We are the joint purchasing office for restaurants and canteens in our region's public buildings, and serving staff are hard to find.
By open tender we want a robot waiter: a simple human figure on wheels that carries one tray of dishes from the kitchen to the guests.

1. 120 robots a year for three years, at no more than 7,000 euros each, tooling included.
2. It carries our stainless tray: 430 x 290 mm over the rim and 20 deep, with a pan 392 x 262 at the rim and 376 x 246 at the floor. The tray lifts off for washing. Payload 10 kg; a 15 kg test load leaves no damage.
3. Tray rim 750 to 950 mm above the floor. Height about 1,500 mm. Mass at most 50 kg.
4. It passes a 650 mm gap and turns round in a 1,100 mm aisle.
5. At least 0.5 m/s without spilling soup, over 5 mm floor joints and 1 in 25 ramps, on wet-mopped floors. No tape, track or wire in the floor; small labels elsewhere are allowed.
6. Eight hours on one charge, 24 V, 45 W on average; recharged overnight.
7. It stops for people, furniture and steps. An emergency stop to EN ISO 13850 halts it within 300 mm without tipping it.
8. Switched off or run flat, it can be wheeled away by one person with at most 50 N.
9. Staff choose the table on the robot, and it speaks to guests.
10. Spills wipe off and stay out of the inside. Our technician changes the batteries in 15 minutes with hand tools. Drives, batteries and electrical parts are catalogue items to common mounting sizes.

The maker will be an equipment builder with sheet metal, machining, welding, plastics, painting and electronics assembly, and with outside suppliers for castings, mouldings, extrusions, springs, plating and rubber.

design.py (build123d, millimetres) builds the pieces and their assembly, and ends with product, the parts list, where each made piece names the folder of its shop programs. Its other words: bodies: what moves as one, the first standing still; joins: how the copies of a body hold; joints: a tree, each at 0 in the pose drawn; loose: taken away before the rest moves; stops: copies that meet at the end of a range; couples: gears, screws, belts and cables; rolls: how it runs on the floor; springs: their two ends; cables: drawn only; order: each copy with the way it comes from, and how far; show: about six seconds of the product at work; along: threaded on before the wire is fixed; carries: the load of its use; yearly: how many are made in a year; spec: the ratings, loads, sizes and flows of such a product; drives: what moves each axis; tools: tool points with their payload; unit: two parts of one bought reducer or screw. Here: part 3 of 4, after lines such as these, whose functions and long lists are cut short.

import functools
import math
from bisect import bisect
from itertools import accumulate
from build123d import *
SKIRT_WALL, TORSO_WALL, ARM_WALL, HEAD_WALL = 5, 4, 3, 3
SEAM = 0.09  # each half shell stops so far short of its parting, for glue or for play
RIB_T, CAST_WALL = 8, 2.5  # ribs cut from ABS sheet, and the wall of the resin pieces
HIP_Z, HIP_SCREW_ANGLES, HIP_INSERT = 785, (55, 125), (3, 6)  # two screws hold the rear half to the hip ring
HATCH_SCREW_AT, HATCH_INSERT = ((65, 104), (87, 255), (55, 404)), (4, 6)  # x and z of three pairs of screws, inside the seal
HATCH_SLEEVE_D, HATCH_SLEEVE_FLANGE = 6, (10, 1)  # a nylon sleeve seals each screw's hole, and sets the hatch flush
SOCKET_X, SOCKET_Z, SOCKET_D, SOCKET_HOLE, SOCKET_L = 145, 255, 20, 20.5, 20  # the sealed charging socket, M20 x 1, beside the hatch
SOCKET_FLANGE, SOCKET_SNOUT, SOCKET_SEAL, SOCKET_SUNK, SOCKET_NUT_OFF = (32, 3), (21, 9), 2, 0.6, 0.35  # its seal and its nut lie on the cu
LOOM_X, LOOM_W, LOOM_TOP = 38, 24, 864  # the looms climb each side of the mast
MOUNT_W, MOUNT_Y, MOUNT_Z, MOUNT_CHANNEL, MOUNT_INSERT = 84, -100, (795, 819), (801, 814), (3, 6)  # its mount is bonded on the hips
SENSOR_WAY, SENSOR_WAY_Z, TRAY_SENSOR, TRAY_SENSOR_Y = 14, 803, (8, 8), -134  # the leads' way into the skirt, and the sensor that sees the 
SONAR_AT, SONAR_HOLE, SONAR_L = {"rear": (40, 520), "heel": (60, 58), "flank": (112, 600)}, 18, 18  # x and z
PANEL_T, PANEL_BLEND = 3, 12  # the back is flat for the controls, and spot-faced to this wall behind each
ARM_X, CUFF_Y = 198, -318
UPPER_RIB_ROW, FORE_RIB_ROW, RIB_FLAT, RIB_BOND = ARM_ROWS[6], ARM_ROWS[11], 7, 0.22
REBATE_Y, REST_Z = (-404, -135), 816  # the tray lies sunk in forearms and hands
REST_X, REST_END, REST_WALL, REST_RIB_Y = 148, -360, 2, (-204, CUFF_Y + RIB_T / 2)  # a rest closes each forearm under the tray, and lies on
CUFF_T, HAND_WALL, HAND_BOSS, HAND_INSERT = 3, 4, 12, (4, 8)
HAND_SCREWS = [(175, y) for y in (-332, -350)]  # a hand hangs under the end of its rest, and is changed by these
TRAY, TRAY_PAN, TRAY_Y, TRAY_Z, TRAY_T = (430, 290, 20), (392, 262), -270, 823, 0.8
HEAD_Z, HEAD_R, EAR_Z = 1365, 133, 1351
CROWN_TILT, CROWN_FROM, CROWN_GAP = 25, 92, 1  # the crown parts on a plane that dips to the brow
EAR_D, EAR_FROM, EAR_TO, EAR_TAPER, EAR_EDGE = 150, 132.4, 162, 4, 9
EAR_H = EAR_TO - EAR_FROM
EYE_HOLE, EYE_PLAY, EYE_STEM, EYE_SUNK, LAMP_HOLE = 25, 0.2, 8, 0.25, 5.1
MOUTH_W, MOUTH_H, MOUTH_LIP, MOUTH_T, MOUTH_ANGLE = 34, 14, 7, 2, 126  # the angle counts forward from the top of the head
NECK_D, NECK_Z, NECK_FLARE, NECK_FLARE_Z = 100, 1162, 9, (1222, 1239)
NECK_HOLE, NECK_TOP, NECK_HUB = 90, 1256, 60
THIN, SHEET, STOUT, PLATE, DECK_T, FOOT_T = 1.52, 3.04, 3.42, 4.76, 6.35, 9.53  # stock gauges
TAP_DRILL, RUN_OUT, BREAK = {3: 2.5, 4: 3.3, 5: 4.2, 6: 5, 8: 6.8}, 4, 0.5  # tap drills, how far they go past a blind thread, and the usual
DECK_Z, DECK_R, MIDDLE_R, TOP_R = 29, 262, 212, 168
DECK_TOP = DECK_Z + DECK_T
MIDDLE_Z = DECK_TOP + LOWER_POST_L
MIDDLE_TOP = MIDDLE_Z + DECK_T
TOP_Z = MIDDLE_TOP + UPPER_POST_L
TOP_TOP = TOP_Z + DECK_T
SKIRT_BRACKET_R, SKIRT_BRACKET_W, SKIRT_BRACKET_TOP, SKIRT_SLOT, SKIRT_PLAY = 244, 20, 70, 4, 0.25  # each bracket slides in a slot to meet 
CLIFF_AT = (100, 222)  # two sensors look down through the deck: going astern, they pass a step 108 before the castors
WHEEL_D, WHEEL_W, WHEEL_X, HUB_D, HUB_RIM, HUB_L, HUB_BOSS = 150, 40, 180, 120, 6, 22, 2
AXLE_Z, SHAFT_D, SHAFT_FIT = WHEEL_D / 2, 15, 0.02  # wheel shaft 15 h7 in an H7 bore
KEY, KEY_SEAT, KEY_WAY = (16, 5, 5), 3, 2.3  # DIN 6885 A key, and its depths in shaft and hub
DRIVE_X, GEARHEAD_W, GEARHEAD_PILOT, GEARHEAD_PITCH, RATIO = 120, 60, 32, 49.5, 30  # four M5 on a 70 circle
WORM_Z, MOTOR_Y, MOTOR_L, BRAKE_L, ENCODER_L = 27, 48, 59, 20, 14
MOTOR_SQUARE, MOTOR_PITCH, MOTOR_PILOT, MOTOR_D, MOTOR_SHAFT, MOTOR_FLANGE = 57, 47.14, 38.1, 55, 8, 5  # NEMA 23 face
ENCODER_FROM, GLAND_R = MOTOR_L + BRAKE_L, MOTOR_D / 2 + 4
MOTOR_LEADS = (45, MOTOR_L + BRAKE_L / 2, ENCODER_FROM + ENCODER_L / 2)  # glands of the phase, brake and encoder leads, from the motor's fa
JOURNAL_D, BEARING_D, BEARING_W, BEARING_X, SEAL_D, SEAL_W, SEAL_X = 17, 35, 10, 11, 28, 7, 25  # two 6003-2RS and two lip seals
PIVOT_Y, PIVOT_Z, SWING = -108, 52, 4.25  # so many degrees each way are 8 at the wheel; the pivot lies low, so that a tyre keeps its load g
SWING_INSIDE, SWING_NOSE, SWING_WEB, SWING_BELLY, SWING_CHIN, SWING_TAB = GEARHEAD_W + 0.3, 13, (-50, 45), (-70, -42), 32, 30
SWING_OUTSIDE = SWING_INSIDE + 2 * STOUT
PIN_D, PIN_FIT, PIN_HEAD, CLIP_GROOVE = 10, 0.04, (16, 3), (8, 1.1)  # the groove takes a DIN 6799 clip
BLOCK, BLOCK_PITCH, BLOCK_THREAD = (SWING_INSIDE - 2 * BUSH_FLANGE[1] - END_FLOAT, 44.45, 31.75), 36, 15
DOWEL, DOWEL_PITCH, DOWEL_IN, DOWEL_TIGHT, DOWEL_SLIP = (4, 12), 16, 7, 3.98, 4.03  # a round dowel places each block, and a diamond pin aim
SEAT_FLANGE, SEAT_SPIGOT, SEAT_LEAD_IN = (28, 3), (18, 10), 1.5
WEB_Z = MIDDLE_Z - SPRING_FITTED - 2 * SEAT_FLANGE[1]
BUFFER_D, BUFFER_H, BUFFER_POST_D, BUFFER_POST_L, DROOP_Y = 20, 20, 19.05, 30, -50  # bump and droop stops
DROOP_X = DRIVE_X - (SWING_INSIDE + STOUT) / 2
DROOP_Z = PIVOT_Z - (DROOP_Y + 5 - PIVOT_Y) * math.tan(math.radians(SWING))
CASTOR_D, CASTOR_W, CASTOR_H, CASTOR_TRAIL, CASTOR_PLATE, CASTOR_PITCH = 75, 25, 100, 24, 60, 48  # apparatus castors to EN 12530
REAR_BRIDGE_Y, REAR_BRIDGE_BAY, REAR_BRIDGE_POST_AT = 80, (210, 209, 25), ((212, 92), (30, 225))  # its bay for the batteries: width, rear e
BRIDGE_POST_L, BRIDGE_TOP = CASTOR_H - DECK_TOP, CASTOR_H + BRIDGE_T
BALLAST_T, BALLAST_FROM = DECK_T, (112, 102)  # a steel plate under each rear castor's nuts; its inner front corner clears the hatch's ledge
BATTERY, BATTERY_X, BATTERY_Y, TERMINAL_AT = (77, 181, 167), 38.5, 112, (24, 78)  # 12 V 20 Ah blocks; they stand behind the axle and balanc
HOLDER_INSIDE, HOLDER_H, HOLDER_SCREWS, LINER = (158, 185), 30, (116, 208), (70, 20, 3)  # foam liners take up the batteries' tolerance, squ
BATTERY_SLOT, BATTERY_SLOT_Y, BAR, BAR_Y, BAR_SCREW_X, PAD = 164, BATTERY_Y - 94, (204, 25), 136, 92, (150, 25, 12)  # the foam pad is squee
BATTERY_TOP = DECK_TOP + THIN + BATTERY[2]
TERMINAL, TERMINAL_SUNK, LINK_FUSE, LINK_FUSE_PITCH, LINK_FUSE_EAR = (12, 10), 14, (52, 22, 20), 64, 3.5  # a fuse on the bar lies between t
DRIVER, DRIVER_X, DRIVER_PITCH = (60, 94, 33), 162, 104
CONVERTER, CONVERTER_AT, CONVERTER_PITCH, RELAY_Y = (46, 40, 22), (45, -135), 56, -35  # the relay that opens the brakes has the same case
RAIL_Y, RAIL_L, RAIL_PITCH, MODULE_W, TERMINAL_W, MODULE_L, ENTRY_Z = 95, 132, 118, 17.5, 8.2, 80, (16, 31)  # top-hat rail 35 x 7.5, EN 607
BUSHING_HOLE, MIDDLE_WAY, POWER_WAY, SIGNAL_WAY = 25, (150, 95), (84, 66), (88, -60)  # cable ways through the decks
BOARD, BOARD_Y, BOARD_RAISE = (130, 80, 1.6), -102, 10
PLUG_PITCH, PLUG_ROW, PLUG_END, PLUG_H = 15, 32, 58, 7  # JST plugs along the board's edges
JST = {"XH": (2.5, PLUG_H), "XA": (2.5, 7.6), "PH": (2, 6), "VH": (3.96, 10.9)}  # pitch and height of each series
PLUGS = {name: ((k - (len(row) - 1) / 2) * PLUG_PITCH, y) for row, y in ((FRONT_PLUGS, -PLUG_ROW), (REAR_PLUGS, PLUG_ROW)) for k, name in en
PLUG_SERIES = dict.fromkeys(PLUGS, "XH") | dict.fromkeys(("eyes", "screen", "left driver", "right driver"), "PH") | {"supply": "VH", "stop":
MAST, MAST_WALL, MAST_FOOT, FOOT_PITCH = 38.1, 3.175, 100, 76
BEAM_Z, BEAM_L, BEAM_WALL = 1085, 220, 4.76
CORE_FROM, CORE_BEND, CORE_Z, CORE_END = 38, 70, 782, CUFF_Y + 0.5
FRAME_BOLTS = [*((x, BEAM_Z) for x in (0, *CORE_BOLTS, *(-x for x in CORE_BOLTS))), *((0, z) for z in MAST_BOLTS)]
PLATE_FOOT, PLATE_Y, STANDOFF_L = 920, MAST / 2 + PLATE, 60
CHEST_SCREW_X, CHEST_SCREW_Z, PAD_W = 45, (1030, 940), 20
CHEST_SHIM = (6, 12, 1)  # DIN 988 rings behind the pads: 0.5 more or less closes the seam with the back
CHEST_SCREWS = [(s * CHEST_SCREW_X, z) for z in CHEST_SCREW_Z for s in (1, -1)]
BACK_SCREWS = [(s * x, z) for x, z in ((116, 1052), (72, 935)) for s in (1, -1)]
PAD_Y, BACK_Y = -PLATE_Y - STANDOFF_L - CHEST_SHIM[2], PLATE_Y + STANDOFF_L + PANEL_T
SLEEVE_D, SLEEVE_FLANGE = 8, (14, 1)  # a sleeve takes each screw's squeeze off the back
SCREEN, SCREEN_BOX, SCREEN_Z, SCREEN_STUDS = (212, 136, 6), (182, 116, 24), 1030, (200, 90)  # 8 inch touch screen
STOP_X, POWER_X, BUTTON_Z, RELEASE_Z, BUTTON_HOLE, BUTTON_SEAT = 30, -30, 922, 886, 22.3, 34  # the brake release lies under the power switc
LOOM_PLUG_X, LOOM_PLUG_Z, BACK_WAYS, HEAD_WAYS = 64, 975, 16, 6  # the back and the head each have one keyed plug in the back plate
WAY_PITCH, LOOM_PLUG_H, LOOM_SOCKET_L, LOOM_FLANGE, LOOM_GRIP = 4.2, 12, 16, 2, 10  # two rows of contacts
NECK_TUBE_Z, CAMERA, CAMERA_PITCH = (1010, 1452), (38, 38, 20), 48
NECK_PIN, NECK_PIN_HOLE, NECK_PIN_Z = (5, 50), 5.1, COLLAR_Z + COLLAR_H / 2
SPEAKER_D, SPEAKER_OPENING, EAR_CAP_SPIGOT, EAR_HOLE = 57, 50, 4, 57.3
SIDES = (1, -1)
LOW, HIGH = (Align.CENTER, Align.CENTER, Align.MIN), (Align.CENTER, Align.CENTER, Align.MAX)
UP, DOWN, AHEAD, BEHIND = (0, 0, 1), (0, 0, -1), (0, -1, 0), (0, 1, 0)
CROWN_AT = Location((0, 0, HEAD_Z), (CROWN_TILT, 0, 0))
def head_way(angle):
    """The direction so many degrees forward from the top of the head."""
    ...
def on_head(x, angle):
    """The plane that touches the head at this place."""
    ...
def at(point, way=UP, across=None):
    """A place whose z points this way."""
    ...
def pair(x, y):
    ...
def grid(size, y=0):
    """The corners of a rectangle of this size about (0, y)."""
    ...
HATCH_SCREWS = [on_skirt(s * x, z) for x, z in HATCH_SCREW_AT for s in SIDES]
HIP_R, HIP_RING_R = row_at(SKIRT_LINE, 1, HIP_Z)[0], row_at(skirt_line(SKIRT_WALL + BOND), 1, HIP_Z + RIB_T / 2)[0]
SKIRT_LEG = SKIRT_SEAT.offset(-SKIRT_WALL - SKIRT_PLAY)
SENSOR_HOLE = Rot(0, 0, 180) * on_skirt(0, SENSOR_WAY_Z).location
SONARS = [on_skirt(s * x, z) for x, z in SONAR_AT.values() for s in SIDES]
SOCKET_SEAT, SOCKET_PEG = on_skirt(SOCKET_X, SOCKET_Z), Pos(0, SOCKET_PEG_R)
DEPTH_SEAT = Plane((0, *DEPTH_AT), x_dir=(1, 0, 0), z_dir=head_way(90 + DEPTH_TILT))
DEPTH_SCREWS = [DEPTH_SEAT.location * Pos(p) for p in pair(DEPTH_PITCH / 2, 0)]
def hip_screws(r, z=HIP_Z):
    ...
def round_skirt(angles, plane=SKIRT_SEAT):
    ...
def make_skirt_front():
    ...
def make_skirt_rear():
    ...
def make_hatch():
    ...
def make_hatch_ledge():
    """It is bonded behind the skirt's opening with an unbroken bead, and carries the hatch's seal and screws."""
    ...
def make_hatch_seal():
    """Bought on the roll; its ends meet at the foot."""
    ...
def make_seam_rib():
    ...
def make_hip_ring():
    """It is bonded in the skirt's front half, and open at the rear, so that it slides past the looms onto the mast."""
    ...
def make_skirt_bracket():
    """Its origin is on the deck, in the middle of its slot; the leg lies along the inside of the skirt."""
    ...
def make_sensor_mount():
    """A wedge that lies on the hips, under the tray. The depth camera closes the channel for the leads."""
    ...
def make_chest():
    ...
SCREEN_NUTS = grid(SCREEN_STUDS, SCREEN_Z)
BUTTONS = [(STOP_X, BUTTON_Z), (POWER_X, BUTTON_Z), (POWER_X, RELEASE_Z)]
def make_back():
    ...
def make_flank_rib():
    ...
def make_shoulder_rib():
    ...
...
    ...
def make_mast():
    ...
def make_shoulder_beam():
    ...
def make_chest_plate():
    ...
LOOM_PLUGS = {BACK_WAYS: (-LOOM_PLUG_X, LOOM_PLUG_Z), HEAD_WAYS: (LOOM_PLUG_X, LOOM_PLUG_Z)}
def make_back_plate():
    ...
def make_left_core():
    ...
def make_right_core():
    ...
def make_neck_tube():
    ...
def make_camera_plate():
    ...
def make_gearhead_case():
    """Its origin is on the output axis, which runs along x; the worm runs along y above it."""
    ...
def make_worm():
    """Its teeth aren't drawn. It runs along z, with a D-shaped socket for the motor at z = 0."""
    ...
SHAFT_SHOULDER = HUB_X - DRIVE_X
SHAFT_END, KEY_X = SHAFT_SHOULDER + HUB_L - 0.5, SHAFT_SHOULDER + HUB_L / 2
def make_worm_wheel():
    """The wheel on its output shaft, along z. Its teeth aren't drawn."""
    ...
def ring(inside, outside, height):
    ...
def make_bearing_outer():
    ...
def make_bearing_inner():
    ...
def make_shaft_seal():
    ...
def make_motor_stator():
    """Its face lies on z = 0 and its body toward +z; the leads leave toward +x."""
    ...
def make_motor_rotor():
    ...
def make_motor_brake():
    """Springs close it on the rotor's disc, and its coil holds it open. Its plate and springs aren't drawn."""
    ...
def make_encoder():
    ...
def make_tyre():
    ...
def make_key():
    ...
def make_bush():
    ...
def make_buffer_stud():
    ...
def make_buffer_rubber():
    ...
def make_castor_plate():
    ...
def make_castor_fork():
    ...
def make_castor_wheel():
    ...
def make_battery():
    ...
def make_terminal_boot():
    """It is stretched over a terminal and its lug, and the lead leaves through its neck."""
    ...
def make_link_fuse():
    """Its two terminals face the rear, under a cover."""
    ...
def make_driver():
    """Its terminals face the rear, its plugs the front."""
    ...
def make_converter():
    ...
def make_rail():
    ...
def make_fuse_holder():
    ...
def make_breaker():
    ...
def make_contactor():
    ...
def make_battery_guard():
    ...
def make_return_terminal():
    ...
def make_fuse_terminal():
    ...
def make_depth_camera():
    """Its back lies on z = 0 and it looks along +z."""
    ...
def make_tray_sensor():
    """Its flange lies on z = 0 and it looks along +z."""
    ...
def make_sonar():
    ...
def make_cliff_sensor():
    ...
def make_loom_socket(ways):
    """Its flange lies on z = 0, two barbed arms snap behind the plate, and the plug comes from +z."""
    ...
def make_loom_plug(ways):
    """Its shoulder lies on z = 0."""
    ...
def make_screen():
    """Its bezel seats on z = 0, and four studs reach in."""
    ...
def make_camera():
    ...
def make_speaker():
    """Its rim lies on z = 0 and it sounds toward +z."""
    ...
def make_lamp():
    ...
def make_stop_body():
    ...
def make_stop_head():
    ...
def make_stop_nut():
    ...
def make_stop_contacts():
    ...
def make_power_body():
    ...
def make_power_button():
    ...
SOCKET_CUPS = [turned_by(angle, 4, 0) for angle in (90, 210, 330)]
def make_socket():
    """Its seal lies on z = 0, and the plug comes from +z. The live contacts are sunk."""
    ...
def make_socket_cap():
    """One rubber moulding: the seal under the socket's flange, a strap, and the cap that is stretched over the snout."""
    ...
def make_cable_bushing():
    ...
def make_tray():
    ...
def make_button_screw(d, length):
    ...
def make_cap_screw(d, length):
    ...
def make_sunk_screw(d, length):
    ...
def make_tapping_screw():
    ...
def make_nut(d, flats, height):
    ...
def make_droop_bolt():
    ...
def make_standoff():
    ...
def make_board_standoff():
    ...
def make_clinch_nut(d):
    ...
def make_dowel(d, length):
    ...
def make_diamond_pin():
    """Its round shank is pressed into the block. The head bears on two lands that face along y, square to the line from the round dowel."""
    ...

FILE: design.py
def make_insert(d, length):
    with BuildPart() as insert:
        Cylinder((d + 1) / 2, length, align=HIGH)
        Hole(d / 2)
    return insert.part


def make_panel_sleeve():
    with BuildPart() as sleeve:
        Cylinder(SLEEVE_FLANGE[0] / 2, SLEEVE_FLANGE[1], align=LOW)
        Cylinder(SLEEVE_D / 2, PANEL_T, align=HIGH)
        Hole(6.4 / 2)
    return sleeve.part


def make_hatch_sleeve():
    with BuildPart() as sleeve:
        Cylinder(HATCH_SLEEVE_FLANGE[0] / 2, HATCH_SLEEVE_FLANGE[1], align=LOW)
        Cylinder(HATCH_SLEEVE_D / 2, SKIRT_WALL, align=HIGH)
        Hole(4.2 / 2)
    return sleeve.part


def make_chest_shim():
    return ring(CHEST_SHIM[0] + 0.1, *CHEST_SHIM[1:])


def make_pin_washer():
    return ring(10.5, 20, 2)


def make_pin_clip():
    with BuildPart() as clip:
        add(ring(CLIP_GROOVE[0], 16, 1))
        Box(20, 6.5, 3, align=(Align.MIN, Align.CENTER, Align.CENTER), mode=Mode.SUBTRACT)
    return clip.part


# ================================================================ places; the first of each pair is the robot's left
def spots(points, z, way=UP):
    return [at((x, y, z), way, (1, 0, 0)) for x, y in points]


def facing(points, y, way):
    return [at((x, y, z), way, (1, 0, 0)) for x, z in points]


DRIVES = spots(pair(DRIVE_X, 0), AXLE_Z)
AXLES = [at((s * DRIVE_X, 0, AXLE_Z), (s, 0, 0), UP) for s in SIDES]
MOTORS = [at((s * DRIVE_X, -MOTOR_Y, AXLE_Z + WORM_Z), AHEAD, UP) for s in SIDES]
PINS = [at((s * (DRIVE_X + SWING_OUTSIDE / 2), PIVOT_Y, PIVOT_Z), (s, 0, 0), DOWN) for s in SIDES]
BEARINGS = [axle * Pos(0, 0, z) for axle in AXLES for z in (BEARING_X, -BEARING_X - BEARING_W)]
CASTORS = [Location((x, y, CASTOR_H), (0, 0, -90)) for x, y in CASTOR_SPOTS]
LINERS = [Pos(0, BATTERY_Y, DECK_TOP + HOLDER_H - LINER[1] / 2 - 2) * Rot(0, 0, 90 * k) * at((HOLDER_INSIDE[k % 2] / 2, 0, 0), (-1, 0, 0), BEHIND) for k in range(4)]
TERMINALS = spots([(s * BATTERY_X + x, y) for s in SIDES for x, y in pair(TERMINAL_AT[0], BATTERY_Y + TERMINAL_AT[1])], BATTERY_TOP - TERMINAL_SUNK)
BAR_TOP = MIDDLE_TOP + PLATE
FUSE_X, BREAKER_X, CONTACTOR_X, GUARD_X, RETURN_X = ((2 - k) * MODULE_W for k in range(5))
CHARGE_X, CONTROL_X = (s * (2.5 * MODULE_W + TERMINAL_W / 2) for s in SIDES)
SOCKET = SOCKET_SEAT.offset(-SOCKET_SUNK)
CLIFFS = spots(pair(*CLIFF_AT), DECK_Z, DOWN)
EARS = [at((s * EAR_FROM, 0, EAR_Z), (s, 0, 0), UP) for s in SIDES]
STOP, POWER, RELEASE = facing(BUTTONS, BACK_Y, BEHIND)
BACK_SOCKET, HEAD_SOCKET = facing(LOOM_PLUGS.values(), PLATE_Y, BEHIND)
SEAMS = [at((0, s * RIB_T / 2, 0), (0, -s, 0), (s, 0, 0)) for s in SIDES]
HAND_HOLES = [(s * x, y) for s in SIDES for x, y in HAND_SCREWS]
BOARD_TOP = TOP_TOP + BOARD_RAISE + BOARD[2]

if __name__ == "__main__":
    assembly = Compound(children=[
        Pos(0, 0, DECK_Z) * make_bottom_deck(),  # Bottom deck-1
        Pos(0, 0, MIDDLE_Z) * make_middle_deck(),  # Middle deck-1
        Pos(0, 0, TOP_Z) * make_top_deck(),  # Top deck-1
        *[place * make_lower_post() for place in spots(LOWER_POSTS, DECK_TOP)],  # Lower post
        *[place * make_rear_post() for place in spots(REAR_POSTS, BRIDGE_TOP)],  # Rear post
        *[place * make_upper_post() for place in spots(UPPER_POSTS, MIDDLE_TOP)],  # Upper post
        *[place * make_button_screw(8, 20) for place in spots(LOWER_POSTS, DECK_Z, DOWN) + spots(REAR_POSTS, CASTOR_H, DOWN) + spots(LOWER_POSTS + REAR_POSTS, MIDDLE_TOP)
          + spots(UPPER_POSTS, MIDDLE_Z, DOWN) + spots(UPPER_POSTS, TOP_TOP)],  # Post screw
        *[place * make_cable_bushing() for place in spots(MIDDLE_WAYS, MIDDLE_TOP) + spots(TOP_WAYS, TOP_TOP)],  # Cable bushing
        *[place * make_bridge_post() for place in spots(BRIDGE_POSTS, DECK_TOP)],  # Bridge post
        Pos(0, 0, CASTOR_H) * make_castor_bridge(),  # Castor bridge-1
        Pos(0, 0, CASTOR_H) * make_rear_bridge(),  # Rear bridge-1
        *[place * make_cap_screw(6, 80) for place in spots(BRIDGE_POSTS, BRIDGE_TOP)],  # Bridge screw
        *[place * make_castor_plate() for place in CASTORS],  # Castor plate
        *[place * make_castor_fork() for place in CASTORS],  # Castor fork
        *[place * make_castor_wheel() for place in CASTORS],  # Castor wheel
        *[at((0, 0, BRIDGE_TOP + BALLAST_T / 2), (0, 0, s), (s, 0, 0)) * make_ballast_plate() for s in SIDES],  # Ballast plate
        *[place * make_button_screw(6, 20) for place in spots(FRONT_CASTOR_HOLES, CASTOR_H - 2, DOWN)],  # Castor screw
        *[place * make_button_screw(6, 25) for place in spots(REAR_CASTOR_HOLES, CASTOR_H - 2, DOWN)],  # Rear castor screw
        *[place * make_nut(6, 10, 7) for place in spots(FRONT_CASTOR_HOLES, BRIDGE_TOP) + spots(REAR_CASTOR_HOLES, BRIDGE_TOP + BALLAST_T)],  # Castor nut
        *[place * make_cliff_sensor() for place in CLIFFS],  # Cliff sensor
        *[place * make_pivot_block() for place in spots(pair(DRIVE_X, PIVOT_Y), DECK_TOP)],  # Pivot block
        *[place * make_dowel(*DOWEL) for place in spots(DOWELS, DECK_TOP + DOWEL_IN, DOWN)],  # Block dowel
        *[place * make_diamond_pin() for place in spots(DIAMOND_PINS, DECK_TOP + DOWEL_IN, DOWN)],  # Diamond pin
        *[place * make_button_screw(6, 20) for place in spots(BLOCK_HOLES, DECK_Z, DOWN)],  # Block screw
        *[at((s * DRIVE_X + u * BLOCK[0] / 2, PIVOT_Y, PIVOT_Z), (u, 0, 0)) * make_bush() for s in SIDES for u in SIDES],  # Bush
        *[place * make_pivot_pin() for place in PINS],  # Pivot pin
        *[place * Pos(0, 0, -SWING_OUTSIDE - 2) * make_pin_washer() for place in PINS],  # Pin washer
        *[place * Pos(0, 0, -PIN_GRIP - 1.05) * make_pin_clip() for place in PINS],  # Pin clip
        *[drive * at((u * (SWING_INSIDE + STOUT) / 2, 0, 0), (1, 0, 0), BEHIND) * make_swing_cheek() for drive in DRIVES for u in SIDES],  # Swing cheek
        *[place * make_swing_web() for place in spots(pair(DRIVE_X, 0), WEB_Z - STOUT)],  # Swing web
        *[place * make_spring_seat() for place in spots(SPRINGS, WEB_Z) + spots(SPRINGS, MIDDLE_Z, DOWN)],  # Spring seat
        *[place * make_button_screw(6, 16) for place in spots(SPRINGS, WEB_Z - STOUT, DOWN) + spots(pair(DRIVE_X, 0), MIDDLE_TOP)],  # Seat screw
        *[place * make_button_screw(6, 20) for place in spots(SPRINGS, MIDDLE_TOP)],  # Upper seat screw
        *[place * make_spring() for place in spots(SPRINGS, WEB_Z + SEAT_FLANGE[1])],  # Spring
        *[place * make_buffer_post() for place in spots(pair(DRIVE_X, 0), MIDDLE_Z, DOWN)],  # Buffer post
        *[place * make_buffer_stud() for place in spots(pair(DRIVE_X, 0), MIDDLE_Z - BUFFER_POST_L, DOWN)],  # Buffer stud
        *[place * make_buffer_rubber() for place in spots(pair(DRIVE_X, 0), MIDDLE_Z - BUFFER_POST_L, DOWN)],  # Buffer rubber
        *[place * make_droop_bolt() for place in spots(pair(DROOP_X, DROOP_Y), DROOP_Z - 4)],  # Droop bolt
        *[place * make_nut(6, 10, 5.2) for place in spots(pair(DROOP_X, DROOP_Y), DECK_TOP)],  # Droop nut
        *[place * Rot(0, 0, 180) * make_gearhead_case() for place in DRIVES],  # Gearhead case
        *[place * make_worm() for place in MOTORS],  # Worm
        *[place * make_worm_wheel() for place in AXLES],  # Worm wheel
        *[place * make_bearing_outer() for place in BEARINGS],  # Bearing outer ring
        *[place * make_bearing_inner() for place in BEARINGS],  # Bearing inner ring
        *[axle * Pos(0, 0, z) * make_shaft_seal() for axle in AXLES for z in (SEAL_X, -SEAL_X - SEAL_W)],  # Shaft seal

        *[drive * at((u * SWING_OUTSIDE / 2, y, z), (u, 0, 0)) * make_button_screw(5, 12) for drive in DRIVES for u in SIDES for y, z in GEARHEAD_HOLES],  # Gearhead screw
        *[place * make_motor_stator() for place in MOTORS],  # Motor stator
        *[place * make_motor_rotor() for place in MOTORS],  # Motor rotor
        *[place * make_motor_brake() for place in MOTORS],  # Motor brake
        *[place * make_encoder() for place in MOTORS],  # Encoder
        *[motor * place * make_cap_screw(4, 12) for motor in MOTORS for place in spots(grid((MOTOR_PITCH, MOTOR_PITCH)), MOTOR_FLANGE)],  # Motor screw
        *[axle * at((SHAFT_D / 2 - KEY_SEAT, 0, KEY_X), (1, 0, 0), UP) * make_key() for axle in AXLES],  # Key
        *[axle * Pos(0, 0, SHAFT_SHOULDER) * make_wheel_hub() for axle in AXLES],  # Wheel hub
        *[axle * Pos(0, 0, WHEEL_X - DRIVE_X) * make_tyre() for axle in AXLES],  # Tyre
        *[axle * Pos(0, 0, SHAFT_SHOULDER + HUB_L) * make_end_washer() for axle in AXLES],  # End washer
        *[axle * Pos(0, 0, SHAFT_SHOULDER + HUB_L + SHEET) * make_cap_screw(5, 16) for axle in AXLES],  # Hub screw
        Pos(0, BATTERY_Y, DECK_TOP) * make_battery_holder(),  # Battery holder-1
        *[place * make_button_screw(5, 8) for place in spots(HOLDER_HOLES, DECK_TOP + THIN)],  # Holder screw
        *[place * make_holder_liner() for place in LINERS],  # Holder liner
        *[place * make_battery() for place in spots(pair(BATTERY_X, BATTERY_Y), DECK_TOP + THIN)],  # Battery
        *[place * make_terminal_boot() for place in TERMINALS],  # Terminal boot
        Pos(0, BAR_Y, MIDDLE_TOP - PAD[2]) * make_battery_pad(),  # Battery pad-1
        Pos(0, BAR_Y, MIDDLE_TOP) * make_battery_bar(),  # Battery bar-1
        *[place * make_button_screw(5, 12) for place in spots(pair(BAR_SCREW_X, BAR_Y), BAR_TOP)],  # Bar screw
        Pos(0, BAR_Y, BAR_TOP) * make_link_fuse(),  # Link fuse-1
        *[place * make_button_screw(4, 8) for place in spots(pair(LINK_FUSE_PITCH / 2, BAR_Y), BAR_TOP + LINK_FUSE_EAR) + spots(RAIL_HOLES, TOP_TOP + 1)],  # Bracket screw
        *[place * make_driver() for place in spots(pair(DRIVER_X, 0), MIDDLE_TOP)],  # Driver
        Pos(CONVERTER_AT[0], CONVERTER_AT[1], MIDDLE_TOP) * make_converter(),  # Logic converter-1
        Pos(-CONVERTER_AT[0], CONVERTER_AT[1], MIDDLE_TOP) * make_converter(),  # Screen converter-1
        Pos(0, RELAY_Y, MIDDLE_TOP) * make_converter(),  # Release relay-1
        *[place * make_button_screw(4, 10) for place in spots(DRIVER_HOLES + CONVERTER_HOLES, MIDDLE_TOP + 3)],  # Module screw
        Pos(0, RAIL_Y, TOP_TOP) * make_rail(),  # Rail-1
        Pos(FUSE_X, RAIL_Y, TOP_TOP) * make_fuse_holder(),  # Fuse holder-1
        Pos(BREAKER_X, RAIL_Y, TOP_TOP) * make_breaker(),  # Breaker-1
        Pos(CONTACTOR_X, RAIL_Y, TOP_TOP) * make_contactor(),  # Contactor-1
        Pos(GUARD_X, RAIL_Y, TOP_TOP) * make_battery_guard(),  # Battery guard-1
        Pos(RETURN_X, RAIL_Y, TOP_TOP) * make_return_terminal(),  # Return terminal-1
        Pos(CHARGE_X, RAIL_Y, TOP_TOP) * make_fuse_terminal(),  # Charge fuse-1
        Pos(CONTROL_X, RAIL_Y, TOP_TOP) * make_fuse_terminal(),  # Control fuse-1
        *[place * make_board_standoff() for place in spots(BOARD_HOLES, TOP_TOP)],  # Board standoff
        Pos(0, BOARD_Y, TOP_TOP + BOARD_RAISE) * make_main_board(),  # Main board-1
        *[place * make_button_screw(3, 6) for place in spots(BOARD_HOLES, BOARD_TOP)],  # Board screw
        Pos(0, 0, TOP_TOP) * make_mast_foot(),  # Mast foot-1
        Pos(0, 0, TOP_TOP) * make_mast(),  # Mast-1
        *[place * make_button_screw(8, 16) for place in spots(FOOT_HOLES, TOP_Z, DOWN)],  # Foot screw
        Location() * make_skirt_front(),  # Skirt front-1
        Location() * make_skirt_rear(),  # Skirt rear-1
        *[place * make_seam_rib() for place in SEAMS],  # Seam rib
        Pos(0, 0, HIP_Z) * make_hip_ring(),  # Hip ring-1
        *[place * make_insert(*HIP_INSERT) for place in hip_screws(HIP_RING_R)],  # Hip insert
        *[place * make_button_screw(3, 10) for place in hip_screws(HIP_R)],  # Hip screw
        *[Rot(0, 0, a) * Pos(SKIRT_BRACKET_R, 0, DECK_TOP) * make_skirt_bracket() for a in SKIRT_ANGLES],  # Skirt bracket
        *[place * make_button_screw(5, 10) for place in spots(SKIRT_HOLES, DECK_TOP + SHEET)],  # Deck screw
        *[place * Pos(0, 0, -SHEET) * Rot(180, 0, 0) * make_clinch_nut(5) for place in round_skirt(SKIRT_SCREW_ANGLES, SKIRT_LEG)],  # Skirt nut
        *[place * make_button_screw(5, 12) for place in round_skirt(SKIRT_SCREW_ANGLES)],  # Skirt screw
        Location() * make_sensor_mount(),  # Sensor mount-1
        *[place * make_insert(*MOUNT_INSERT) for place in DEPTH_SCREWS],  # Mount insert
        DEPTH_SEAT.location * make_depth_camera(),  # Depth camera-1
        *[place * Pos(0, 0, 2) * make_button_screw(3, 6) for place in DEPTH_SCREWS],  # Mount screw
        Pos(0, TRAY_SENSOR_Y, MOUNT_Z[1]) * make_tray_sensor(),  # Tray sensor-1
        *[plane.offset(SEAM).location * make_sonar() for plane in SONARS],  # Sonar
        SOCKET.location * make_socket(),  # Charging socket-1
        SOCKET.location * make_socket_cap(),  # Socket cap-1
        SOCKET_SEAT.offset(-SKIRT_WALL - SOCKET_NUT_OFF - 4).location * make_nut(SOCKET_D, 24, 4),  # Socket nut-1
        Location() * make_hatch_ledge(),  # Hatch ledge-1
        *[plane.offset(-SKIRT_WALL).location * make_insert(*HATCH_INSERT) for plane in HATCH_SCREWS],  # Hatch insert
        Location() * make_hatch_seal(),  # Hatch seal-1
        Location() * make_hatch(),  # Hatch-1
        *[plane.location * make_hatch_sleeve() for plane in HATCH_SCREWS],  # Hatch sleeve
        *[plane.offset(HATCH_SLEEVE_FLANGE[1]).location * make_button_screw(4, 12) for plane in HATCH_SCREWS],  # Hatch screw
        Pos(0, 0, BEAM_Z) * make_shoulder_beam(),  # Shoulder beam-1
        at((0, -MAST / 2, 0), AHEAD, (1, 0, 0)) * make_chest_plate(),  # Chest plate-1
        at((0, PLATE_Y, 0), AHEAD, (1, 0, 0)) * make_back_plate(),  # Back plate-1
        BACK_SOCKET * make_loom_socket(BACK_WAYS),  # Back socket-1
        BACK_SOCKET * Pos(0, 0, LOOM_FLANGE) * make_loom_plug(BACK_WAYS),  # Back plug-1
        HEAD_SOCKET * make_loom_socket(HEAD_WAYS),  # Head socket-1
        HEAD_SOCKET * Pos(0, 0, LOOM_FLANGE) * make_loom_plug(HEAD_WAYS),  # Head plug-1
        *[place * make_cap_screw(6, 60) for place in facing(FRAME_BOLTS, -PLATE_Y, AHEAD)],  # Frame bolt
        *[place * make_nut(6, 10, 7) for place in facing(FRAME_BOLTS, PLATE_Y, BEHIND)],  # Frame nut
        Location() * make_left_core(),  # Left core-1
        Location() * make_right_core(),  # Right core-1
        *[at((s * ARM_X, *UPPER_RIB_ROW[:2]), (0, 0, -s), (s, 0, 0)) * make_upper_rib() for s in SIDES],  # Upper rib
        *[at((s * ARM_X, FORE_RIB_ROW[0] - RIB_T / 2, FORE_RIB_ROW[1]), (0, -s, 0), (s, 0, 0)) * make_fore_rib() for s in SIDES],  # Fore rib
        *[at((s * ARM_X, REST_RIB_Y[0], CORE_Z), (0, -s, 0), (s, 0, 0)) * make_rest_rib() for s in SIDES],  # Rest rib
        *[at((s * ARM_X, REST_RIB_Y[1], CORE_Z), (0, -s, 0), (s, 0, 0)) * make_cuff_rib() for s in SIDES],  # Cuff rib
        Location() * make_left_rest(),  # Left rest-1
        Location() * make_right_rest(),  # Right rest-1
        Location() * make_left_arm_outer(),  # Left arm outer-1
        Location() * make_left_arm_inner(),  # Left arm inner-1
        Location() * make_right_arm_outer(),  # Right arm outer-1
        Location() * make_right_arm_inner(),  # Right arm inner-1
        Location() * make_left_hand(),  # Left hand-1
        Location() * make_right_hand(),  # Right hand-1
        *[place * make_insert(*HAND_INSERT) for place in spots(HAND_HOLES, REST_Z)],  # Hand insert
        *[place * make_sunk_screw(4, 16) for place in spots(HAND_HOLES, TRAY_Z - 0.1)],  # Hand screw
        Pos(0, TRAY_Y, TRAY_Z) * make_tray(),  # Tray-1
        Location() * make_chest(),  # Chest-1
        *[place * make_flank_rib() for place in SEAMS],  # Flank rib
        *[place * make_shoulder_rib() for place in SEAMS],  # Shoulder rib
        pad_place(CHEST_SCREW_Z[0]) * make_upper_pad(),  # Upper pad-1
        pad_place(CHEST_SCREW_Z[1]) * make_lower_pad(),  # Lower pad-1
        *[place * make_insert(6, 10) for place in facing(CHEST_SCREWS, PAD_Y, BEHIND)],  # Pad insert
        *[place * make_chest_shim() for place in facing(CHEST_SCREWS, PAD_Y, BEHIND)],  # Chest shim
        *[place * make_standoff() for place in facing(CHEST_SCREWS, -PLATE_Y - STANDOFF_L, BEHIND) + facing(BACK_SCREWS, PLATE_Y, BEHIND)],  # Standoff
        *[place * make_nut(6, 10, 5.2) for place in facing(BACK_SCREWS, MAST / 2, AHEAD)],  # Standoff nut
        *[place * make_button_screw(6, 12) for place in facing(CHEST_SCREWS, -MAST / 2, BEHIND) + facing(BACK_SCREWS, BACK_Y + SLEEVE_FLANGE[1], BEHIND)],  # Torso screw
        *[place * make_panel_sleeve() for place in facing(BACK_SCREWS, BACK_Y, BEHIND)],  # Panel sleeve
        Location() * make_back(),  # Back-1
        at((0, BACK_Y, SCREEN_Z), BEHIND, (1, 0, 0)) * make_screen(),  # Touch screen-1
        *[place * make_nut(3, 5.5, 2.4) for place in facing(SCREEN_NUTS, BACK_Y - PANEL_T, AHEAD)],  # Screen nut
        STOP * make_stop_body(),  # Emergency stop body-1
        STOP * make_stop_head(),  # Emergency stop head-1
        STOP * Pos(0, 0, -PANEL_T) * make_stop_nut(),  # Emergency stop nut-1
        STOP * make_stop_contacts(),  # Emergency stop contacts-1
        POWER * make_power_body(),  # Power switch body-1
        POWER * make_power_button(),  # Power switch button-1
        POWER * Pos(0, 0, -PANEL_T - 3) * make_nut(22, 25, 3),  # Power switch nut-1
        RELEASE * make_power_body(),  # Release switch body-1
        RELEASE * make_power_button(),  # Release switch button-1
        RELEASE * Pos(0, 0, -PANEL_T - 3) * make_nut(22, 25, 3),  # Release switch nut-1
        Pos(0, 0, NECK_TUBE_Z[0]) * make_neck_tube(),  # Neck tube-1
        Pos(0, 0, NECK_TUBE_Z[1] - PLATE) * make_camera_plate(),  # Camera plate-1
        Pos(0, 0, NECK_TUBE_Z[1]) * make_camera(),  # Ceiling camera-1
        *[place * make_button_screw(3, 6) for place in spots(pair(CAMERA_PITCH / 2, 0), NECK_TUBE_Z[1] + 2)],  # Camera screw
        Location() * make_neck(),  # Neck-1
        Pos(0, 0, NECK_PIN_Z) * make_collar(),  # Collar-1
        at((0, -NECK_PIN[1] / 2, NECK_PIN_Z), BEHIND) * make_dowel(*NECK_PIN),  # Neck pin-1
        Location() * make_face_shell(),  # Face-1
        Location() * make_skull(),  # Skull-1
        *[plane.offset(-EYE_SUNK).location * make_eye() for plane in EYES],  # Eye
        *[plane.offset(-EYE_SUNK - EYE_STEM - 1).location * make_lamp() for plane in EYES],  # Eye lamp
        on_head(0, MOUTH_ANGLE).location * make_mouth(),  # Mouth-1
        *[place * make_ear_pod() for place in EARS],  # Ear pod
        *[place * Pos(0, 0, EAR_H) * make_ear_cap() for place in EARS],  # Ear cap
        *[place * Pos(0, 0, EAR_H - EAR_CAP_SPIGOT) * make_speaker() for place in EARS],  # Speaker
        CROWN_AT * make_crown_ledge(),  # Crown ledge-1
        CROWN_AT * make_crown(),  # Crown-1
        CROWN_AT * make_crest(),  # Crest-1
        *[plane.location * make_tapping_screw() for plane in CROWN_SCREWS],  # Crown screw
    ])


# ================================================================ product
def made(material, finish, *names):
    return {name: {"folder": name.lower().replace(" ", "_"), "material": material, "finish": finish} for name in names}


def standard(size, *names):
    return {name: {"bought": size} for name in names}


def bought(what, material, finish, grams, *threads, **more):
    return {"bought": what, "material": material, "finish": finish, "grams": grams, **({"threads": list(threads)} if threads else {}), **more}


def thread(male, d, start, end, pitch=None):
    return {"male": male, "d": d, "pitch": pitch or round(d - TAP_DRILL[d], 1), "from": list(start), "to": list(end)}


def copies(name, first, last=None):
    """Name-1 to Name-first, or Name-first to Name-last."""
    return [f"{name}-{k}" for k in (range(first, last + 1) if last else range(1, first + 1))]


def share(name, k, each):
    """The copies that belong to the k-th of several like units."""
    return copies(name, (k - 1) * each + 1, k * each)


def joined(how, pieces, *to):
    return [[a, b, how] for a in ([pieces] if isinstance(pieces, str) else pieces) for b in to]


def paired(how, one, other, count):
    return [[f"{one}-{k}", f"{other}-{k}", how] for k in range(1, count + 1)]


def plain(vector):
    return [round(v, 4) for v in vector]


def put(what, way=None, travel=30):
    step = {"put": [what] if isinstance(what, str) else what}
    return {**step, "from": plain(way), "travel": travel} if way else step


def group(name, steps, way, travel):
    return [{"group": name, "steps": steps}, put("@" + name, way, travel)]


def lead(d, colour, *route, starts="base"):
    """A cable along straight runs between these corners, which it rounds at 3.6 diameters, or at a corner's fourth number. Its first bend rides with the body that it starts on."""
    points = [Vector(*tuple(p)[:3]) for p in route]
    ways = [(b - a).normalized() for a, b in zip(points, points[1:])]
    stations = [(points[0], ways[0])]
    for corner, p, a, b in zip(route[1:], points[1:], ways, ways[1:]):
        back = (tuple(corner)[3] if len(tuple(corner)) > 3 else 3.6 * d) * math.tan(math.radians(a.get_angle(b)) / 2)
        stations += [(q, w) for q, w in ((p - a * back, a), (p + b * back, b)) if (q - stations[-1][0]).length > 1]
    stations += [(points[-1], ways[-1])]
    return {"d": d, "finish": colour + " plastic", "through": [[starts if k < 3 else "base", plain(p), plain(w)] for k, (p, w) in enumerate(stations)]}


def entry(x, end, level, out=15):
    """Into a terminal on the rail, at its front (end -1) or rear (1)."""
    return [(x, RAIL_Y + end * (MODULE_L / 2 + y), TOP_TOP + ENTRY_Z[level]) for y in (out, -5)]


def from_rail(x, end, level, side, dx=0, dy=0, out=15):
    """From a terminal on the rail, down through the top deck on this side."""
    corner, inside = entry(x, end, level, out)
    way = (side * POWER_WAY[0] + dx, POWER_WAY[1] + dy)
    return [inside, corner, (way[0] - side * 15 * (end > 0), *corner[1:]), (*way, corner[2]), (*way, TOP_Z - 25)]


def from_plug(name, rise=25, pin=0):
    """Up from the middle of a plug, or from one of its two pins (1 or -1)."""
    (x, y), (pitch, height) = PLUGS[name], JST[PLUG_SERIES[name]]
    return [(x + pin * pitch / 2, BOARD_Y + y, BOARD_TOP + z) for z in (height, PLUG_H + rise)]


def below_board(name, side, dx, dy):
    """From a plug of the main board, down through the top deck on this side."""
    way = (side * SIGNAL_WAY[0] + dx, SIGNAL_WAY[1] + dy)
    return [*from_plug(name, 20), (*way, BOARD_TOP + PLUG_H + 20), (*way, TOP_Z - 25)]


def up_mast(side, dx, dy, top=LOOM_TOP):
    return [(side * LOOM_X + dx, dy, z) for z in (TOP_TOP + 110, top)]


def socket_way(side, way, foot=PLATE_FOOT - 20):
    """Up between the two plates, and into the socket on this side."""
    x, y = side * LOOM_PLUG_X + way * WAY_PITCH, PLATE_Y - LOOM_SOCKET_L
    return [(x, y - 16, foot), (x, y - 16, LOOM_PLUG_Z), (x, y, LOOM_PLUG_Z)]


def to_socket(side, way, dy):
    return [*up_mast(side, 3 * way, dy), *socket_way(side, way)]


def from_back_plug(way):
    """Down into the loop of slack that lets the back come off."""
    x, y = -LOOM_PLUG_X + way * WAY_PITCH, PLATE_Y + LOOM_FLANGE + LOOM_GRIP
    return [(x, y, LOOM_PLUG_Z), (x, y + 15, LOOM_PLUG_Z), *((x + 14 - 0.8 * way, y + 15, z) for z in (LOOM_PLUG_Z - 28, LOOM_TOP + 2 * way))]


def back_lead(d, colour, way, *ends):
    """From the back's plug, along the foot of its loop, and up to a control."""
    loop = from_back_plug(way)
    return lead(d, colour, *loop, (*ends[0][:2], loop[-1][2]), *ends)


def from_head_plug(way, row):
    x, y, z = LOOM_PLUG_X + way * WAY_PITCH, PLATE_Y + LOOM_FLANGE + LOOM_GRIP, LOOM_PLUG_Z - row * WAY_PITCH / 2
    return [(x, y, z), (x, y + 10 + 2 * row, z), (x, y + 10 + 2 * row, BEAM_Z + 25), *up_neck(1, 3 * way, 2 * row)]


def through_hip(x, dx, dy):
    """From inside the sensors' hole, over the hip ring, to the left loom."""
    inside = (SENSOR_HOLE * Pos(0, 0, -14)).position
    return [(x, inside.Y, inside.Z), (LOOM_X + dx, dy, inside.Z)]


def battery_post(side, pole, rise):
    return [(side * BATTERY_X + pole * TERMINAL_AT[0], BATTERY_Y + TERMINAL_AT[1], BATTERY_TOP + z) for z in (-4, rise)]


def driver_port(side, end, dx, out=22):
    return [(side * (DRIVER_X + dx), end * (DRIVER[1] / 2 + y), MIDDLE_TOP + 18) for y in (out, 0)]


def converter_port(side, dx, out=20):
    return [(side * CONVERTER_AT[0] + dx, CONVERTER_AT[1] + CONVERTER[1] / 2 + y, MIDDLE_TOP + 12) for y in (out, 0)]


def relay_port(end, dx, out=15):
    return [(dx, RELAY_Y + end * (CONVERTER[1] / 2 + y), MIDDLE_TOP + 12) for y in (out, 0)]


def screen_port(x, end, out=20):
    return [(x, BACK_Y - SCREEN_BOX[2] / 2, SCREEN_Z + end * (SCREEN_BOX[1] / 2 + z)) for z in (out, 0)]


def up_neck(side, dx, dy):
    return [(side * 22 + dx, 22 + dy, z) for z in (NECK_Z - 25, NECK_TOP + 15)]


def lamp_lead(k, leg):
    return [EYES[k].from_local_coords((1.25 * leg, 0, -EYE_SUNK - EYE_STEM - z)) for z in (25, 5)]


def stop_terminal(side, end, out):
    return [(STOP_X + 5 * side, BACK_Y - 39, BUTTON_Z + end * z, 4.5) for z in (out, 14)]


def motor_leads(s, name):
    """Phase, brake and encoder: each lies in a level loop between its gland and the middle deck, and follows the swing."""
    x, way_x, way_y, loop_y = s * DRIVE_X, MIDDLE_WAY[0], -MIDDLE_WAY[1], -166
    ends = (driver_port(s, -1, -7)[1:], relay_port(-1, s * 8, 30), driver_port(s, -1, -17)[1:])
    return [lead(d, "black", (x, -MOTOR_Y - y, AXLE_Z + WORM_Z + GLAND_R), (x, -MOTOR_Y - y, z), (x, loop_y, z, r), (s * (way_x + dx), loop_y, z, r), (s * (way_x + dx), way_y, z),
                 (s * (way_x + dx), way_y, MIDDLE_TOP + 18), *end, starts=f"{name} arm")
            for d, y, dx, z, end in zip((5, 3, 4), MOTOR_LEADS, (5, 0, -5), (172, 164, 157), ends) for r in [(way_x + dx - DRIVE_X) / 2]]


def behind_sensor(plane, out):
    return [plane.offset(-SONAR_L - z).origin for z in (0, out)]


def sensor_leads(k, s, name):
    """The two upper sonars' leads run down the mast; those of heel and cliff climb beside the battery, and through both upper decks."""
    rear, heel, flank = (plane.offset(SEAM) for plane in SONARS[k - 1::2])
    bay_x, bay_y = REAR_BRIDGE_BAY[0] / 2 - 17, REAR_BRIDGE_BAY[1] - 14
    return [*(lead(2.5, "grey", *behind_sensor(plane, 25), (s * (LOOM_X + dx), 16, TOP_TOP + 110), *from_plug(f"{name} {what}")[::-1]) for plane, what, dx in ((rear, "rear", 10), (flank, "flank", 16))),
            *(lead(2.5, "grey", *start, (s * (bay_x + dx), bay_y, CASTOR_H - 10), (s * (bay_x + dx), bay_y, BRIDGE_TOP + 20),
                   *((s * (MIDDLE_WAY[0] + dx), MIDDLE_WAY[1], z) for z in (MIDDLE_Z - 25, MIDDLE_TOP + 35)), *below_board(f"{name} {what}", s, *way)[::-1])
              for start, what, dx, way in ((behind_sensor(heel, 10), "heel", -2, (6 * s, 2)), (behind_sensor(Plane(CLIFFS[k - 1]), 25), "cliff", 2, (0, -7))))]


def from_socket(k):
    """From a contact of the charging socket, up and inward behind the post."""
    cup, corner = (SOCKET.from_local_coords((*SOCKET_CUPS[k], -SOCKET_L - z)) for z in (0, 16))
    return [cup, corner, (corner.X, corner.Y, TOP_Z - 25), (POWER_WAY[0] - 4 * k, corner.Y, TOP_Z - 25)]


GEARHEAD = f"worm gearbox {RATIO}:1, not self-locking, 10 N m, output shaft 15 in two sealed 6003 bearings, NEMA 23 input"
MOTOR = "brushless servo motor 24 V 60 W, 3000 rpm, 0.19 N m, with spring-applied brake 0.04 N m, 24 V 2.5 W, and 1000-line encoder"
CASTOR = "swivel apparatus castor, top plate 60 x 60, 75 x 25 rubber, 100 high, offset 24, 60 kg"
BUFFER = "rubber bump stop 20 x 20, M6 stud"
STOP_BUTTON = "mushroom emergency stop button for a 22 mm hole, latching, 2 NC contacts, 3 A"
POWER_BUTTON = "latching stainless push-button switch for a 22 mm hole, 24 V 5 A"
RELEASE_BUTTON = "momentary stainless push-button switch for a 22 mm hole, 24 V 5 A"
CHARGING_SOCKET = "keyed panel socket M20, IP67, 3 female contacts, 10 A, with nut, seal and captive cap"
BACK_CONNECTOR, HEAD_CONNECTOR = (f"keyed latching connector pair, {ways} ways at {WAY_PITCH}, 5 A, snap-in for a 4.8 mm panel" for ways in LOOM_PLUGS)
HANDS = ((1, 1, "left"), (2, -1, "right"))
CORNERS = tuple(zip(range(1, 5), CASTOR_SPOTS, ("front left", "front right", "rear left", "rear right")))
MODULES = ["Fuse holder-1", "Breaker-1", "Contactor-1", "Battery guard-1", "Return terminal-1", "Charge fuse-1", "Control fuse-1"]
TORSO_RIBS = copies("Flank rib", 2) + copies("Shoulder rib", 2)


def gearhead_still(k):
    return [f"Gearhead case-{k}", *share("Bearing outer ring", k, 2), *share("Shaft seal", k, 2)]


def castor_steps(k):
    screws = share("Castor screw", k, 4) if k < 3 else share("Rear castor screw", k - 2, 4)
    return [put([f"Castor {part}-{k}" for part in ("plate", "fork", "wheel")], DOWN, 50),
            *({"put": some, "path": [[0, 0, -26], [0, y, 0]]} for some, y in ((screws[:2], 50), (screws[2:], -50))), put(share("Castor nut", k, 4), UP)]


def drive_steps(k, s, name):
    out, inward, screws = (s, 0, 0), (-s, 0, 0), share("Gearhead screw", k, 8)
    return [*group(f"{name} pivot", [put(f"Pivot block-{k}"), put(f"Bush-{2 * k - 1}", (1, 0, 0)), put(f"Bush-{2 * k}", (-1, 0, 0)), put([f"Block dowel-{k}", f"Diamond pin-{k}"], DOWN, 15)], UP, 60),
            put(share("Block screw", k, 2), DOWN, 20),
            *group(f"{name} droop stop", [put(f"Droop bolt-{k}"), put(f"Droop nut-{k}", DOWN)], UP, 30),
            *group(f"{name} drive", [
                put(f"Swing web-{k}"), put(share("Swing cheek", k, 2), DOWN), put(share("Spring seat", k, 2), UP), put(share("Seat screw", k, 2), DOWN, 110),
                put([*gearhead_still(k), f"Worm-{k}", f"Worm wheel-{k}", *share("Bearing inner ring", k, 2)], DOWN, 100),
                put(screws[:4], (1, 0, 0)), put(screws[4:], (-1, 0, 0)),
                put([f"Motor stator-{k}", f"Motor rotor-{k}", f"Motor brake-{k}", f"Encoder-{k}"], AHEAD), put(share("Motor screw", k, 4), AHEAD, 110), put(f"Key-{k}", UP),
                *group(f"{name} wheel", [put(f"Wheel hub-{k}"), put(f"Tyre-{k}", out, 50)], out, 40),
                put(f"End washer-{k}", out), put(f"Hub screw-{k}", out, 40)], UP, 120),
            put(f"Pivot pin-{k}", out, 80), put(f"Pin washer-{k}", inward, 15), put(f"Pin clip-{k}", UP, 40)]


def arm_steps(k, s, name):
    side, out = name.title(), (s, 0, 0)
    return group(f"{name} arm", [
        put(f"{side} core-1"), put(f"Upper rib-{k}", AHEAD, 70), put(f"Fore rib-{k}", AHEAD, 210), put(f"Rest rib-{k}", AHEAD, 130), put(f"Cuff rib-{k}", AHEAD),
        put(f"{side} arm outer-1", out, 70), put(f"{side} arm inner-1", (-s, 0, 0), 170), put(f"{side} rest-1", UP),
        *group(f"{name} hand", [put(f"{side} hand-1"), put(share("Hand insert", k, 2), UP)], AHEAD, 70), put(share("Hand screw", k, 2), UP)], out, 100)


def ear_steps(k, s, name):
    out = (s, 0, 0)
    return group(f"{name} ear", [put(f"Ear pod-{k}"), put(f"Ear cap-{k}", out), put(f"Speaker-{k}", (-s, 0, 0), 40)], out, 40)


def bracket_steps(k):
    return group(f"bracket {k}", [put(f"Skirt bracket-{k}"), put(f"Skirt nut-{k}", -Plane(round_skirt(SKIRT_ANGLES)[k - 1]).z_dir, 5)], UP, 60)


CROWN_WAY = head_way(CROWN_TILT)
SENSOR_STEPS = [
    put("Sensor mount-1"), put(copies("Mount insert", 2), DEPTH_SEAT.z_dir, 10), put("Tray sensor-1", UP), put("Depth camera-1", DEPTH_SEAT.z_dir), put(copies("Mount screw", 2), DEPTH_SEAT.z_dir)]

FRONT_SKIRT_STEPS = [
    put("Skirt front-1"), put(copies("Seam rib", 2), BEHIND), *group("sensors", SENSOR_STEPS, head_way(45), 40),
    *group("hip ring", [put("Hip ring-1"), *(put(f"Hip insert-{k}", Plane(place).z_dir, 10) for k, place in enumerate(hip_screws(HIP_R), 1))], BEHIND, 140)]
REAR_SKIRT_STEPS = [
    put("Skirt rear-1"), *(put(f"Sonar-{k}", plane.z_dir) for k, plane in enumerate(SONARS, 1)),
    *group("hatch ledge", [put("Hatch ledge-1"), *(put(f"Hatch insert-{k}", plane.z_dir, 12) for k, plane in enumerate(HATCH_SCREWS, 1))], AHEAD, 300), put("Hatch seal-1", BEHIND, 200),
    put(["Charging socket-1", "Socket cap-1"], SOCKET.z_dir), put("Socket nut-1", -SOCKET.z_dir, 20)]
FACE_STEPS = [
    put("Face-1"),
    *(step for k, plane in enumerate(EYES, 1) for step in group(f"eye {k}", [put(f"Eye-{k}"), put(f"Eye lamp-{k}", -plane.z_dir, 12)], plane.z_dir, 20)),
    put("Mouth-1", on_head(0, MOUTH_ANGLE).z_dir, 10), put("Crown ledge-1", BEHIND, 140)]
HEAD_STEPS = [
    put("Neck tube-1"), put("Camera plate-1", UP, 10), put("Neck-1", DOWN, 260), put("Neck pin-1", BEHIND, 80), put("Collar-1", DOWN, 200),
    *group("face", FACE_STEPS, head_way(58), 170), put("Skull-1", head_way(-58), 110), *(step for hand in HANDS for step in ear_steps(*hand)),
    put("Ceiling camera-1", CROWN_WAY, 70), put(copies("Camera screw", 2), UP, 60),
    *group("crown", [put("Crown-1"), put("Crest-1", CROWN_WAY)], CROWN_WAY, 60), *(put(f"Crown screw-{k}", plane.z_dir, 15) for k, plane in enumerate(CROWN_SCREWS, 1))]
BACK_STEPS = [
    put("Back-1"), put("Touch screen-1", BEHIND), put(copies("Screen nut", 4), AHEAD),
    put(["Emergency stop body-1", "Emergency stop head-1"], BEHIND), put("Emergency stop nut-1", AHEAD), put("Emergency stop contacts-1", AHEAD),
    *(step for name in ("Power", "Release") for step in (put([f"{name} switch body-1", f"{name} switch button-1"], BEHIND, 45), put(f"{name} switch nut-1", AHEAD, 45)))]

product = {
    "name": "Tray-carrying waiter robot",
    "yearly": 120,
    "pieces": {
        **made("ABS", "white paint", "Skirt front", "Skirt rear", "Hatch", "Chest", "Back", "Left arm outer", "Left arm inner", "Right arm outer", "Right arm inner",
               "Face", "Skull", "Crown", "Ear pod", "Left rest", "Right rest"),
        **made("ABS", "white plastic", "Crown ledge", "Seam rib", "Hip ring", "Upper rib", "Fore rib", "Hatch ledge", "Upper pad", "Lower pad",
               "Rest rib", "Cuff rib", "Flank rib", "Shoulder rib", "Sensor mount"),
        **made("resin", "white paint", "Neck"),
        **made("ABS", "#1673c4 paint", "Left hand", "Right hand"),
        **made("ABS", "#1673c4 plastic", "Ear cap", "Collar"),
        **made("acrylic", "#1668bc plastic", "Crest"),
        **made("acrylic", "#14307c plastic", "Eye", "Mouth"),
        **made("aluminium 6061-T6", "aluminium", "Bottom deck", "Middle deck", "Top deck", "Lower post", "Rear post", "Upper post", "Pivot block", "Buffer post", "Wheel hub", "Battery bar",
               "Mast foot", "Mast", "Shoulder beam", "Chest plate", "Back plate", "Neck tube", "Camera plate", "Left core", "Right core", "Castor bridge", "Bridge post"),
        **made("mild steel S235", "zinc steel", "Ballast plate", "Swing cheek", "Swing web", "Skirt bracket", "Rear bridge", "End washer"),
        **made("steel DC01", "zinc steel", "Battery holder"),
        **made("stainless steel 303", "stainless steel", "Pivot pin"),
        **made("acetal (POM)", "black plastic", "Spring seat"),
        **made("spring steel", "zinc steel", "Spring"),
        **made("foam", "black rubber", "Battery pad", "Holder liner"),
        **made("FR4", "green", "Main board"),
        **standard("ISO7380 M8x20", "Post screw"), **standard("ISO7380 M8x16", "Foot screw"),
        **standard("ISO4762 M6x80", "Bridge screw"), **standard("ISO7380 M6x12", "Torso screw"),
        **standard("ISO7380 M6x16", "Seat screw"), **standard("ISO7380 M6x20", "Castor screw", "Block screw", "Upper seat screw"), **standard("ISO7380 M6x25", "Rear castor screw"),
        **standard("ISO7380 M5x8", "Holder screw"), **standard("ISO7380 M5x10", "Deck screw"), **standard("ISO7380 M5x12", "Bar screw", "Gearhead screw", "Skirt screw"),
        **standard("ISO7380 M4x8", "Bracket screw"), **standard("ISO7380 M4x10", "Module screw"), **standard("ISO7380 M4x12", "Hatch screw"), **standard("ISO10642 M4x16", "Hand screw"),
        **standard("ISO7380 M3x6", "Mount screw", "Board screw", "Camera screw"), **standard("ISO7380 M3x10", "Hip screw"),
        **standard("TAPPING 2.9x9.5", "Crown screw"), **standard("ISO2338 5x50", "Neck pin"), **standard("ISO2338 4x12", "Block dowel"), **standard("CLINCH M5", "Skirt nut"),
        **standard("ISO4762 M6x60", "Frame bolt"), **standard("ISO4762 M5x16", "Hub screw"),
        **standard("ISO4762 M4x12", "Motor screw"), **standard("ISO4017 M6x16", "Droop bolt"),
        **standard("ISO4032 M6", "Droop nut", "Standoff nut"), **standard("ISO7040 M6", "Frame nut", "Castor nut"), **standard("ISO4032 M3", "Screen nut"),
        **standard("ISO7089 M10", "Pin washer"), **standard("DIN6799 8", "Pin clip"), **standard("INSERT M4x8", "Hand insert"), **standard("INSERT M6x10", "Pad insert"),
        **standard("INSERT M4x6", "Hatch insert"), **standard("INSERT M3x6", "Hip insert", "Mount insert"), **standard("LED 5", "Eye lamp"),
        "Gearhead case": bought(GEARHEAD, "aluminium", "grey paint", 640,
                                *(thread(False, 5, (s * GEARHEAD_W / 2, y, z), (s * (GEARHEAD_W / 2 - 11), y, z)) for s in SIDES for y, z in GEARHEAD_HOLES),
                                *(thread(False, 4, (x, MOTOR_Y, z), (x, MOTOR_Y - 7, z)) for x, z in grid((MOTOR_PITCH, MOTOR_PITCH), WORM_Z))),
        "Worm": bought(GEARHEAD, "hardened steel", "bright steel", 85),
        "Worm wheel": bought(GEARHEAD, "bronze on a steel shaft", "brass", 290, thread(False, 5, (0, 0, SHAFT_END), (0, 0, SHAFT_END - 14))),
        "Bearing outer ring": bought(GEARHEAD, "bearing steel", "bright steel", 24),
        "Bearing inner ring": bought(GEARHEAD, "bearing steel", "bright steel", 15),
        "Shaft seal": bought(GEARHEAD, "rubber NBR", "black rubber", 6),
        "Motor stator": bought(MOTOR, "steel and copper", "black paint", 550),
        "Motor rotor": bought(MOTOR, "steel and magnets", "bright steel", 185),
        "Motor brake": bought(MOTOR, "steel and copper", "zinc steel", 110),
        "Encoder": bought(MOTOR, "pa6", "black plastic", 35),
        "Tyre": bought("polyurethane tyre 150 x 40, bore 120, 85 Shore A", "polyurethane", "dark grey plastic", 295),
        "Key": bought("parallel key DIN6885 A 5 x 5 x 16, steel C45", "steel C45", "bright steel", 3),
        "Diamond pin": bought("diamond locating pin 4 x 12, hardened steel, shank m6 x 7, relieved head g6", "hardened steel", "bright steel", 1),
        "Bush": bought("flanged plain bush 10 x 12 x 10, flange 18, plastic", "filled pa6 with solid lubricant", "dark grey plastic", 0.7),
        "Buffer stud": bought(BUFFER, "zinc steel", "zinc steel", 8.6, thread(True, 6, (0, 0, 0), (0, 0, -18))),
        "Buffer rubber": bought(BUFFER, "rubber, 55 shore a", "black rubber", 6.5),
        "Castor plate": bought(CASTOR, "zinc steel", "zinc steel", 86),
        "Castor fork": bought(CASTOR, "zinc steel", "zinc steel", 120),
        "Castor wheel": bought(CASTOR, "rubber", "grey", 87),
        "Battery": bought("sealed lead-acid battery 12 V 20 Ah, 181 x 77 x 167", "lead in ABS", "black plastic", 6100),
        "Terminal boot": bought("insulating boot for a 12 mm battery terminal", "rubber EPDM", "black rubber", 2),
        "Link fuse": bought("covered fuse holder with screw terminals and 30 A blade fuse, 32 V", "pa6", "black plastic", 35),
        "Driver": bought("brushless servo driver 24 V, 5 A rated, 10 A peak, RS-485, with brake output", "aluminium", "black paint", 260),
        "Logic converter": bought("DC-DC converter 24 V to 12 V, 2 A, potted", "aluminium", "black paint", 70),
        "Screen converter": bought("DC-DC converter 24 V to 5 V, 3 A, potted", "aluminium", "black paint", 70),
        "Release relay": bought("potted relay module, two changeover contacts 2 A, coil 24 V, pulls in from 17 V, with suppressor diodes", "pa6", "black plastic", 45),
        "Rail": bought(f"top-hat rail 35 x 7.5 x {RAIL_L}, EN 60715", "zinc steel", "zinc steel", 47),
        "Fuse holder": bought("rail fuse holder 10 x 38 with 20 A fuse", "pa6", "light grey plastic", 65),
        "Breaker": bought("miniature circuit breaker, one pole, 16 A, 48 V DC", "pa6", "light grey plastic", 105),
        "Contactor": bought("rail contactor 25 A, coil 12 V 2 W", "pa6", "light grey plastic", 130),
        "Battery guard": bought("rail low-voltage disconnect 24 V 10 A, opens at 21.5 V, closes at 23 V, 1 mA at rest", "pa6", "light grey plastic", 60),
        "Return terminal": bought("rail distribution terminal 80 A", "pa6", "blue plastic", 70),
        "Charge fuse": bought("rail fuse terminal 5 x 20 with 5 A fuse", "pa6", "black plastic", 22),
        "Control fuse": bought("rail fuse terminal 5 x 20 with 4 A fuse", "pa6", "black plastic", 22),
        "Charging socket": bought(CHARGING_SOCKET, "pa6", "black plastic", 16, thread(True, SOCKET_D, (0, 0, 0), (0, 0, 5 - SOCKET_L), 1)),
        "Socket cap": bought(CHARGING_SOCKET, "rubber EPDM", "black rubber", 4),
        "Socket nut": bought(CHARGING_SOCKET, "nickel brass", "nickel", 6, thread(False, SOCKET_D, (0, 0, 0), (0, 0, 4), 1)),
        "Hatch seal": bought("self-adhesive closed-cell EPDM foam tape 6 x 3, 1.1 m", "foam", "black rubber", 3),
        "Hatch sleeve": bought("nylon shoulder washer for M4, 6 x 5, flange 10", "pa6", "white plastic", 0.2),
        "Chest shim": bought("shim ring 6 x 12 x 1, steel, DIN 988", "steel", "bright steel", 0.7),
        "Cable bushing": bought("nylon snap bushing for a 25 mm hole, bore 22, 6.4 mm panel", "pa6", "black plastic", 1.6),
        "Panel sleeve": bought("flanged compression limiter for M6, 8 x 3, flange 14", "stainless steel 304", "stainless steel", 1.4),
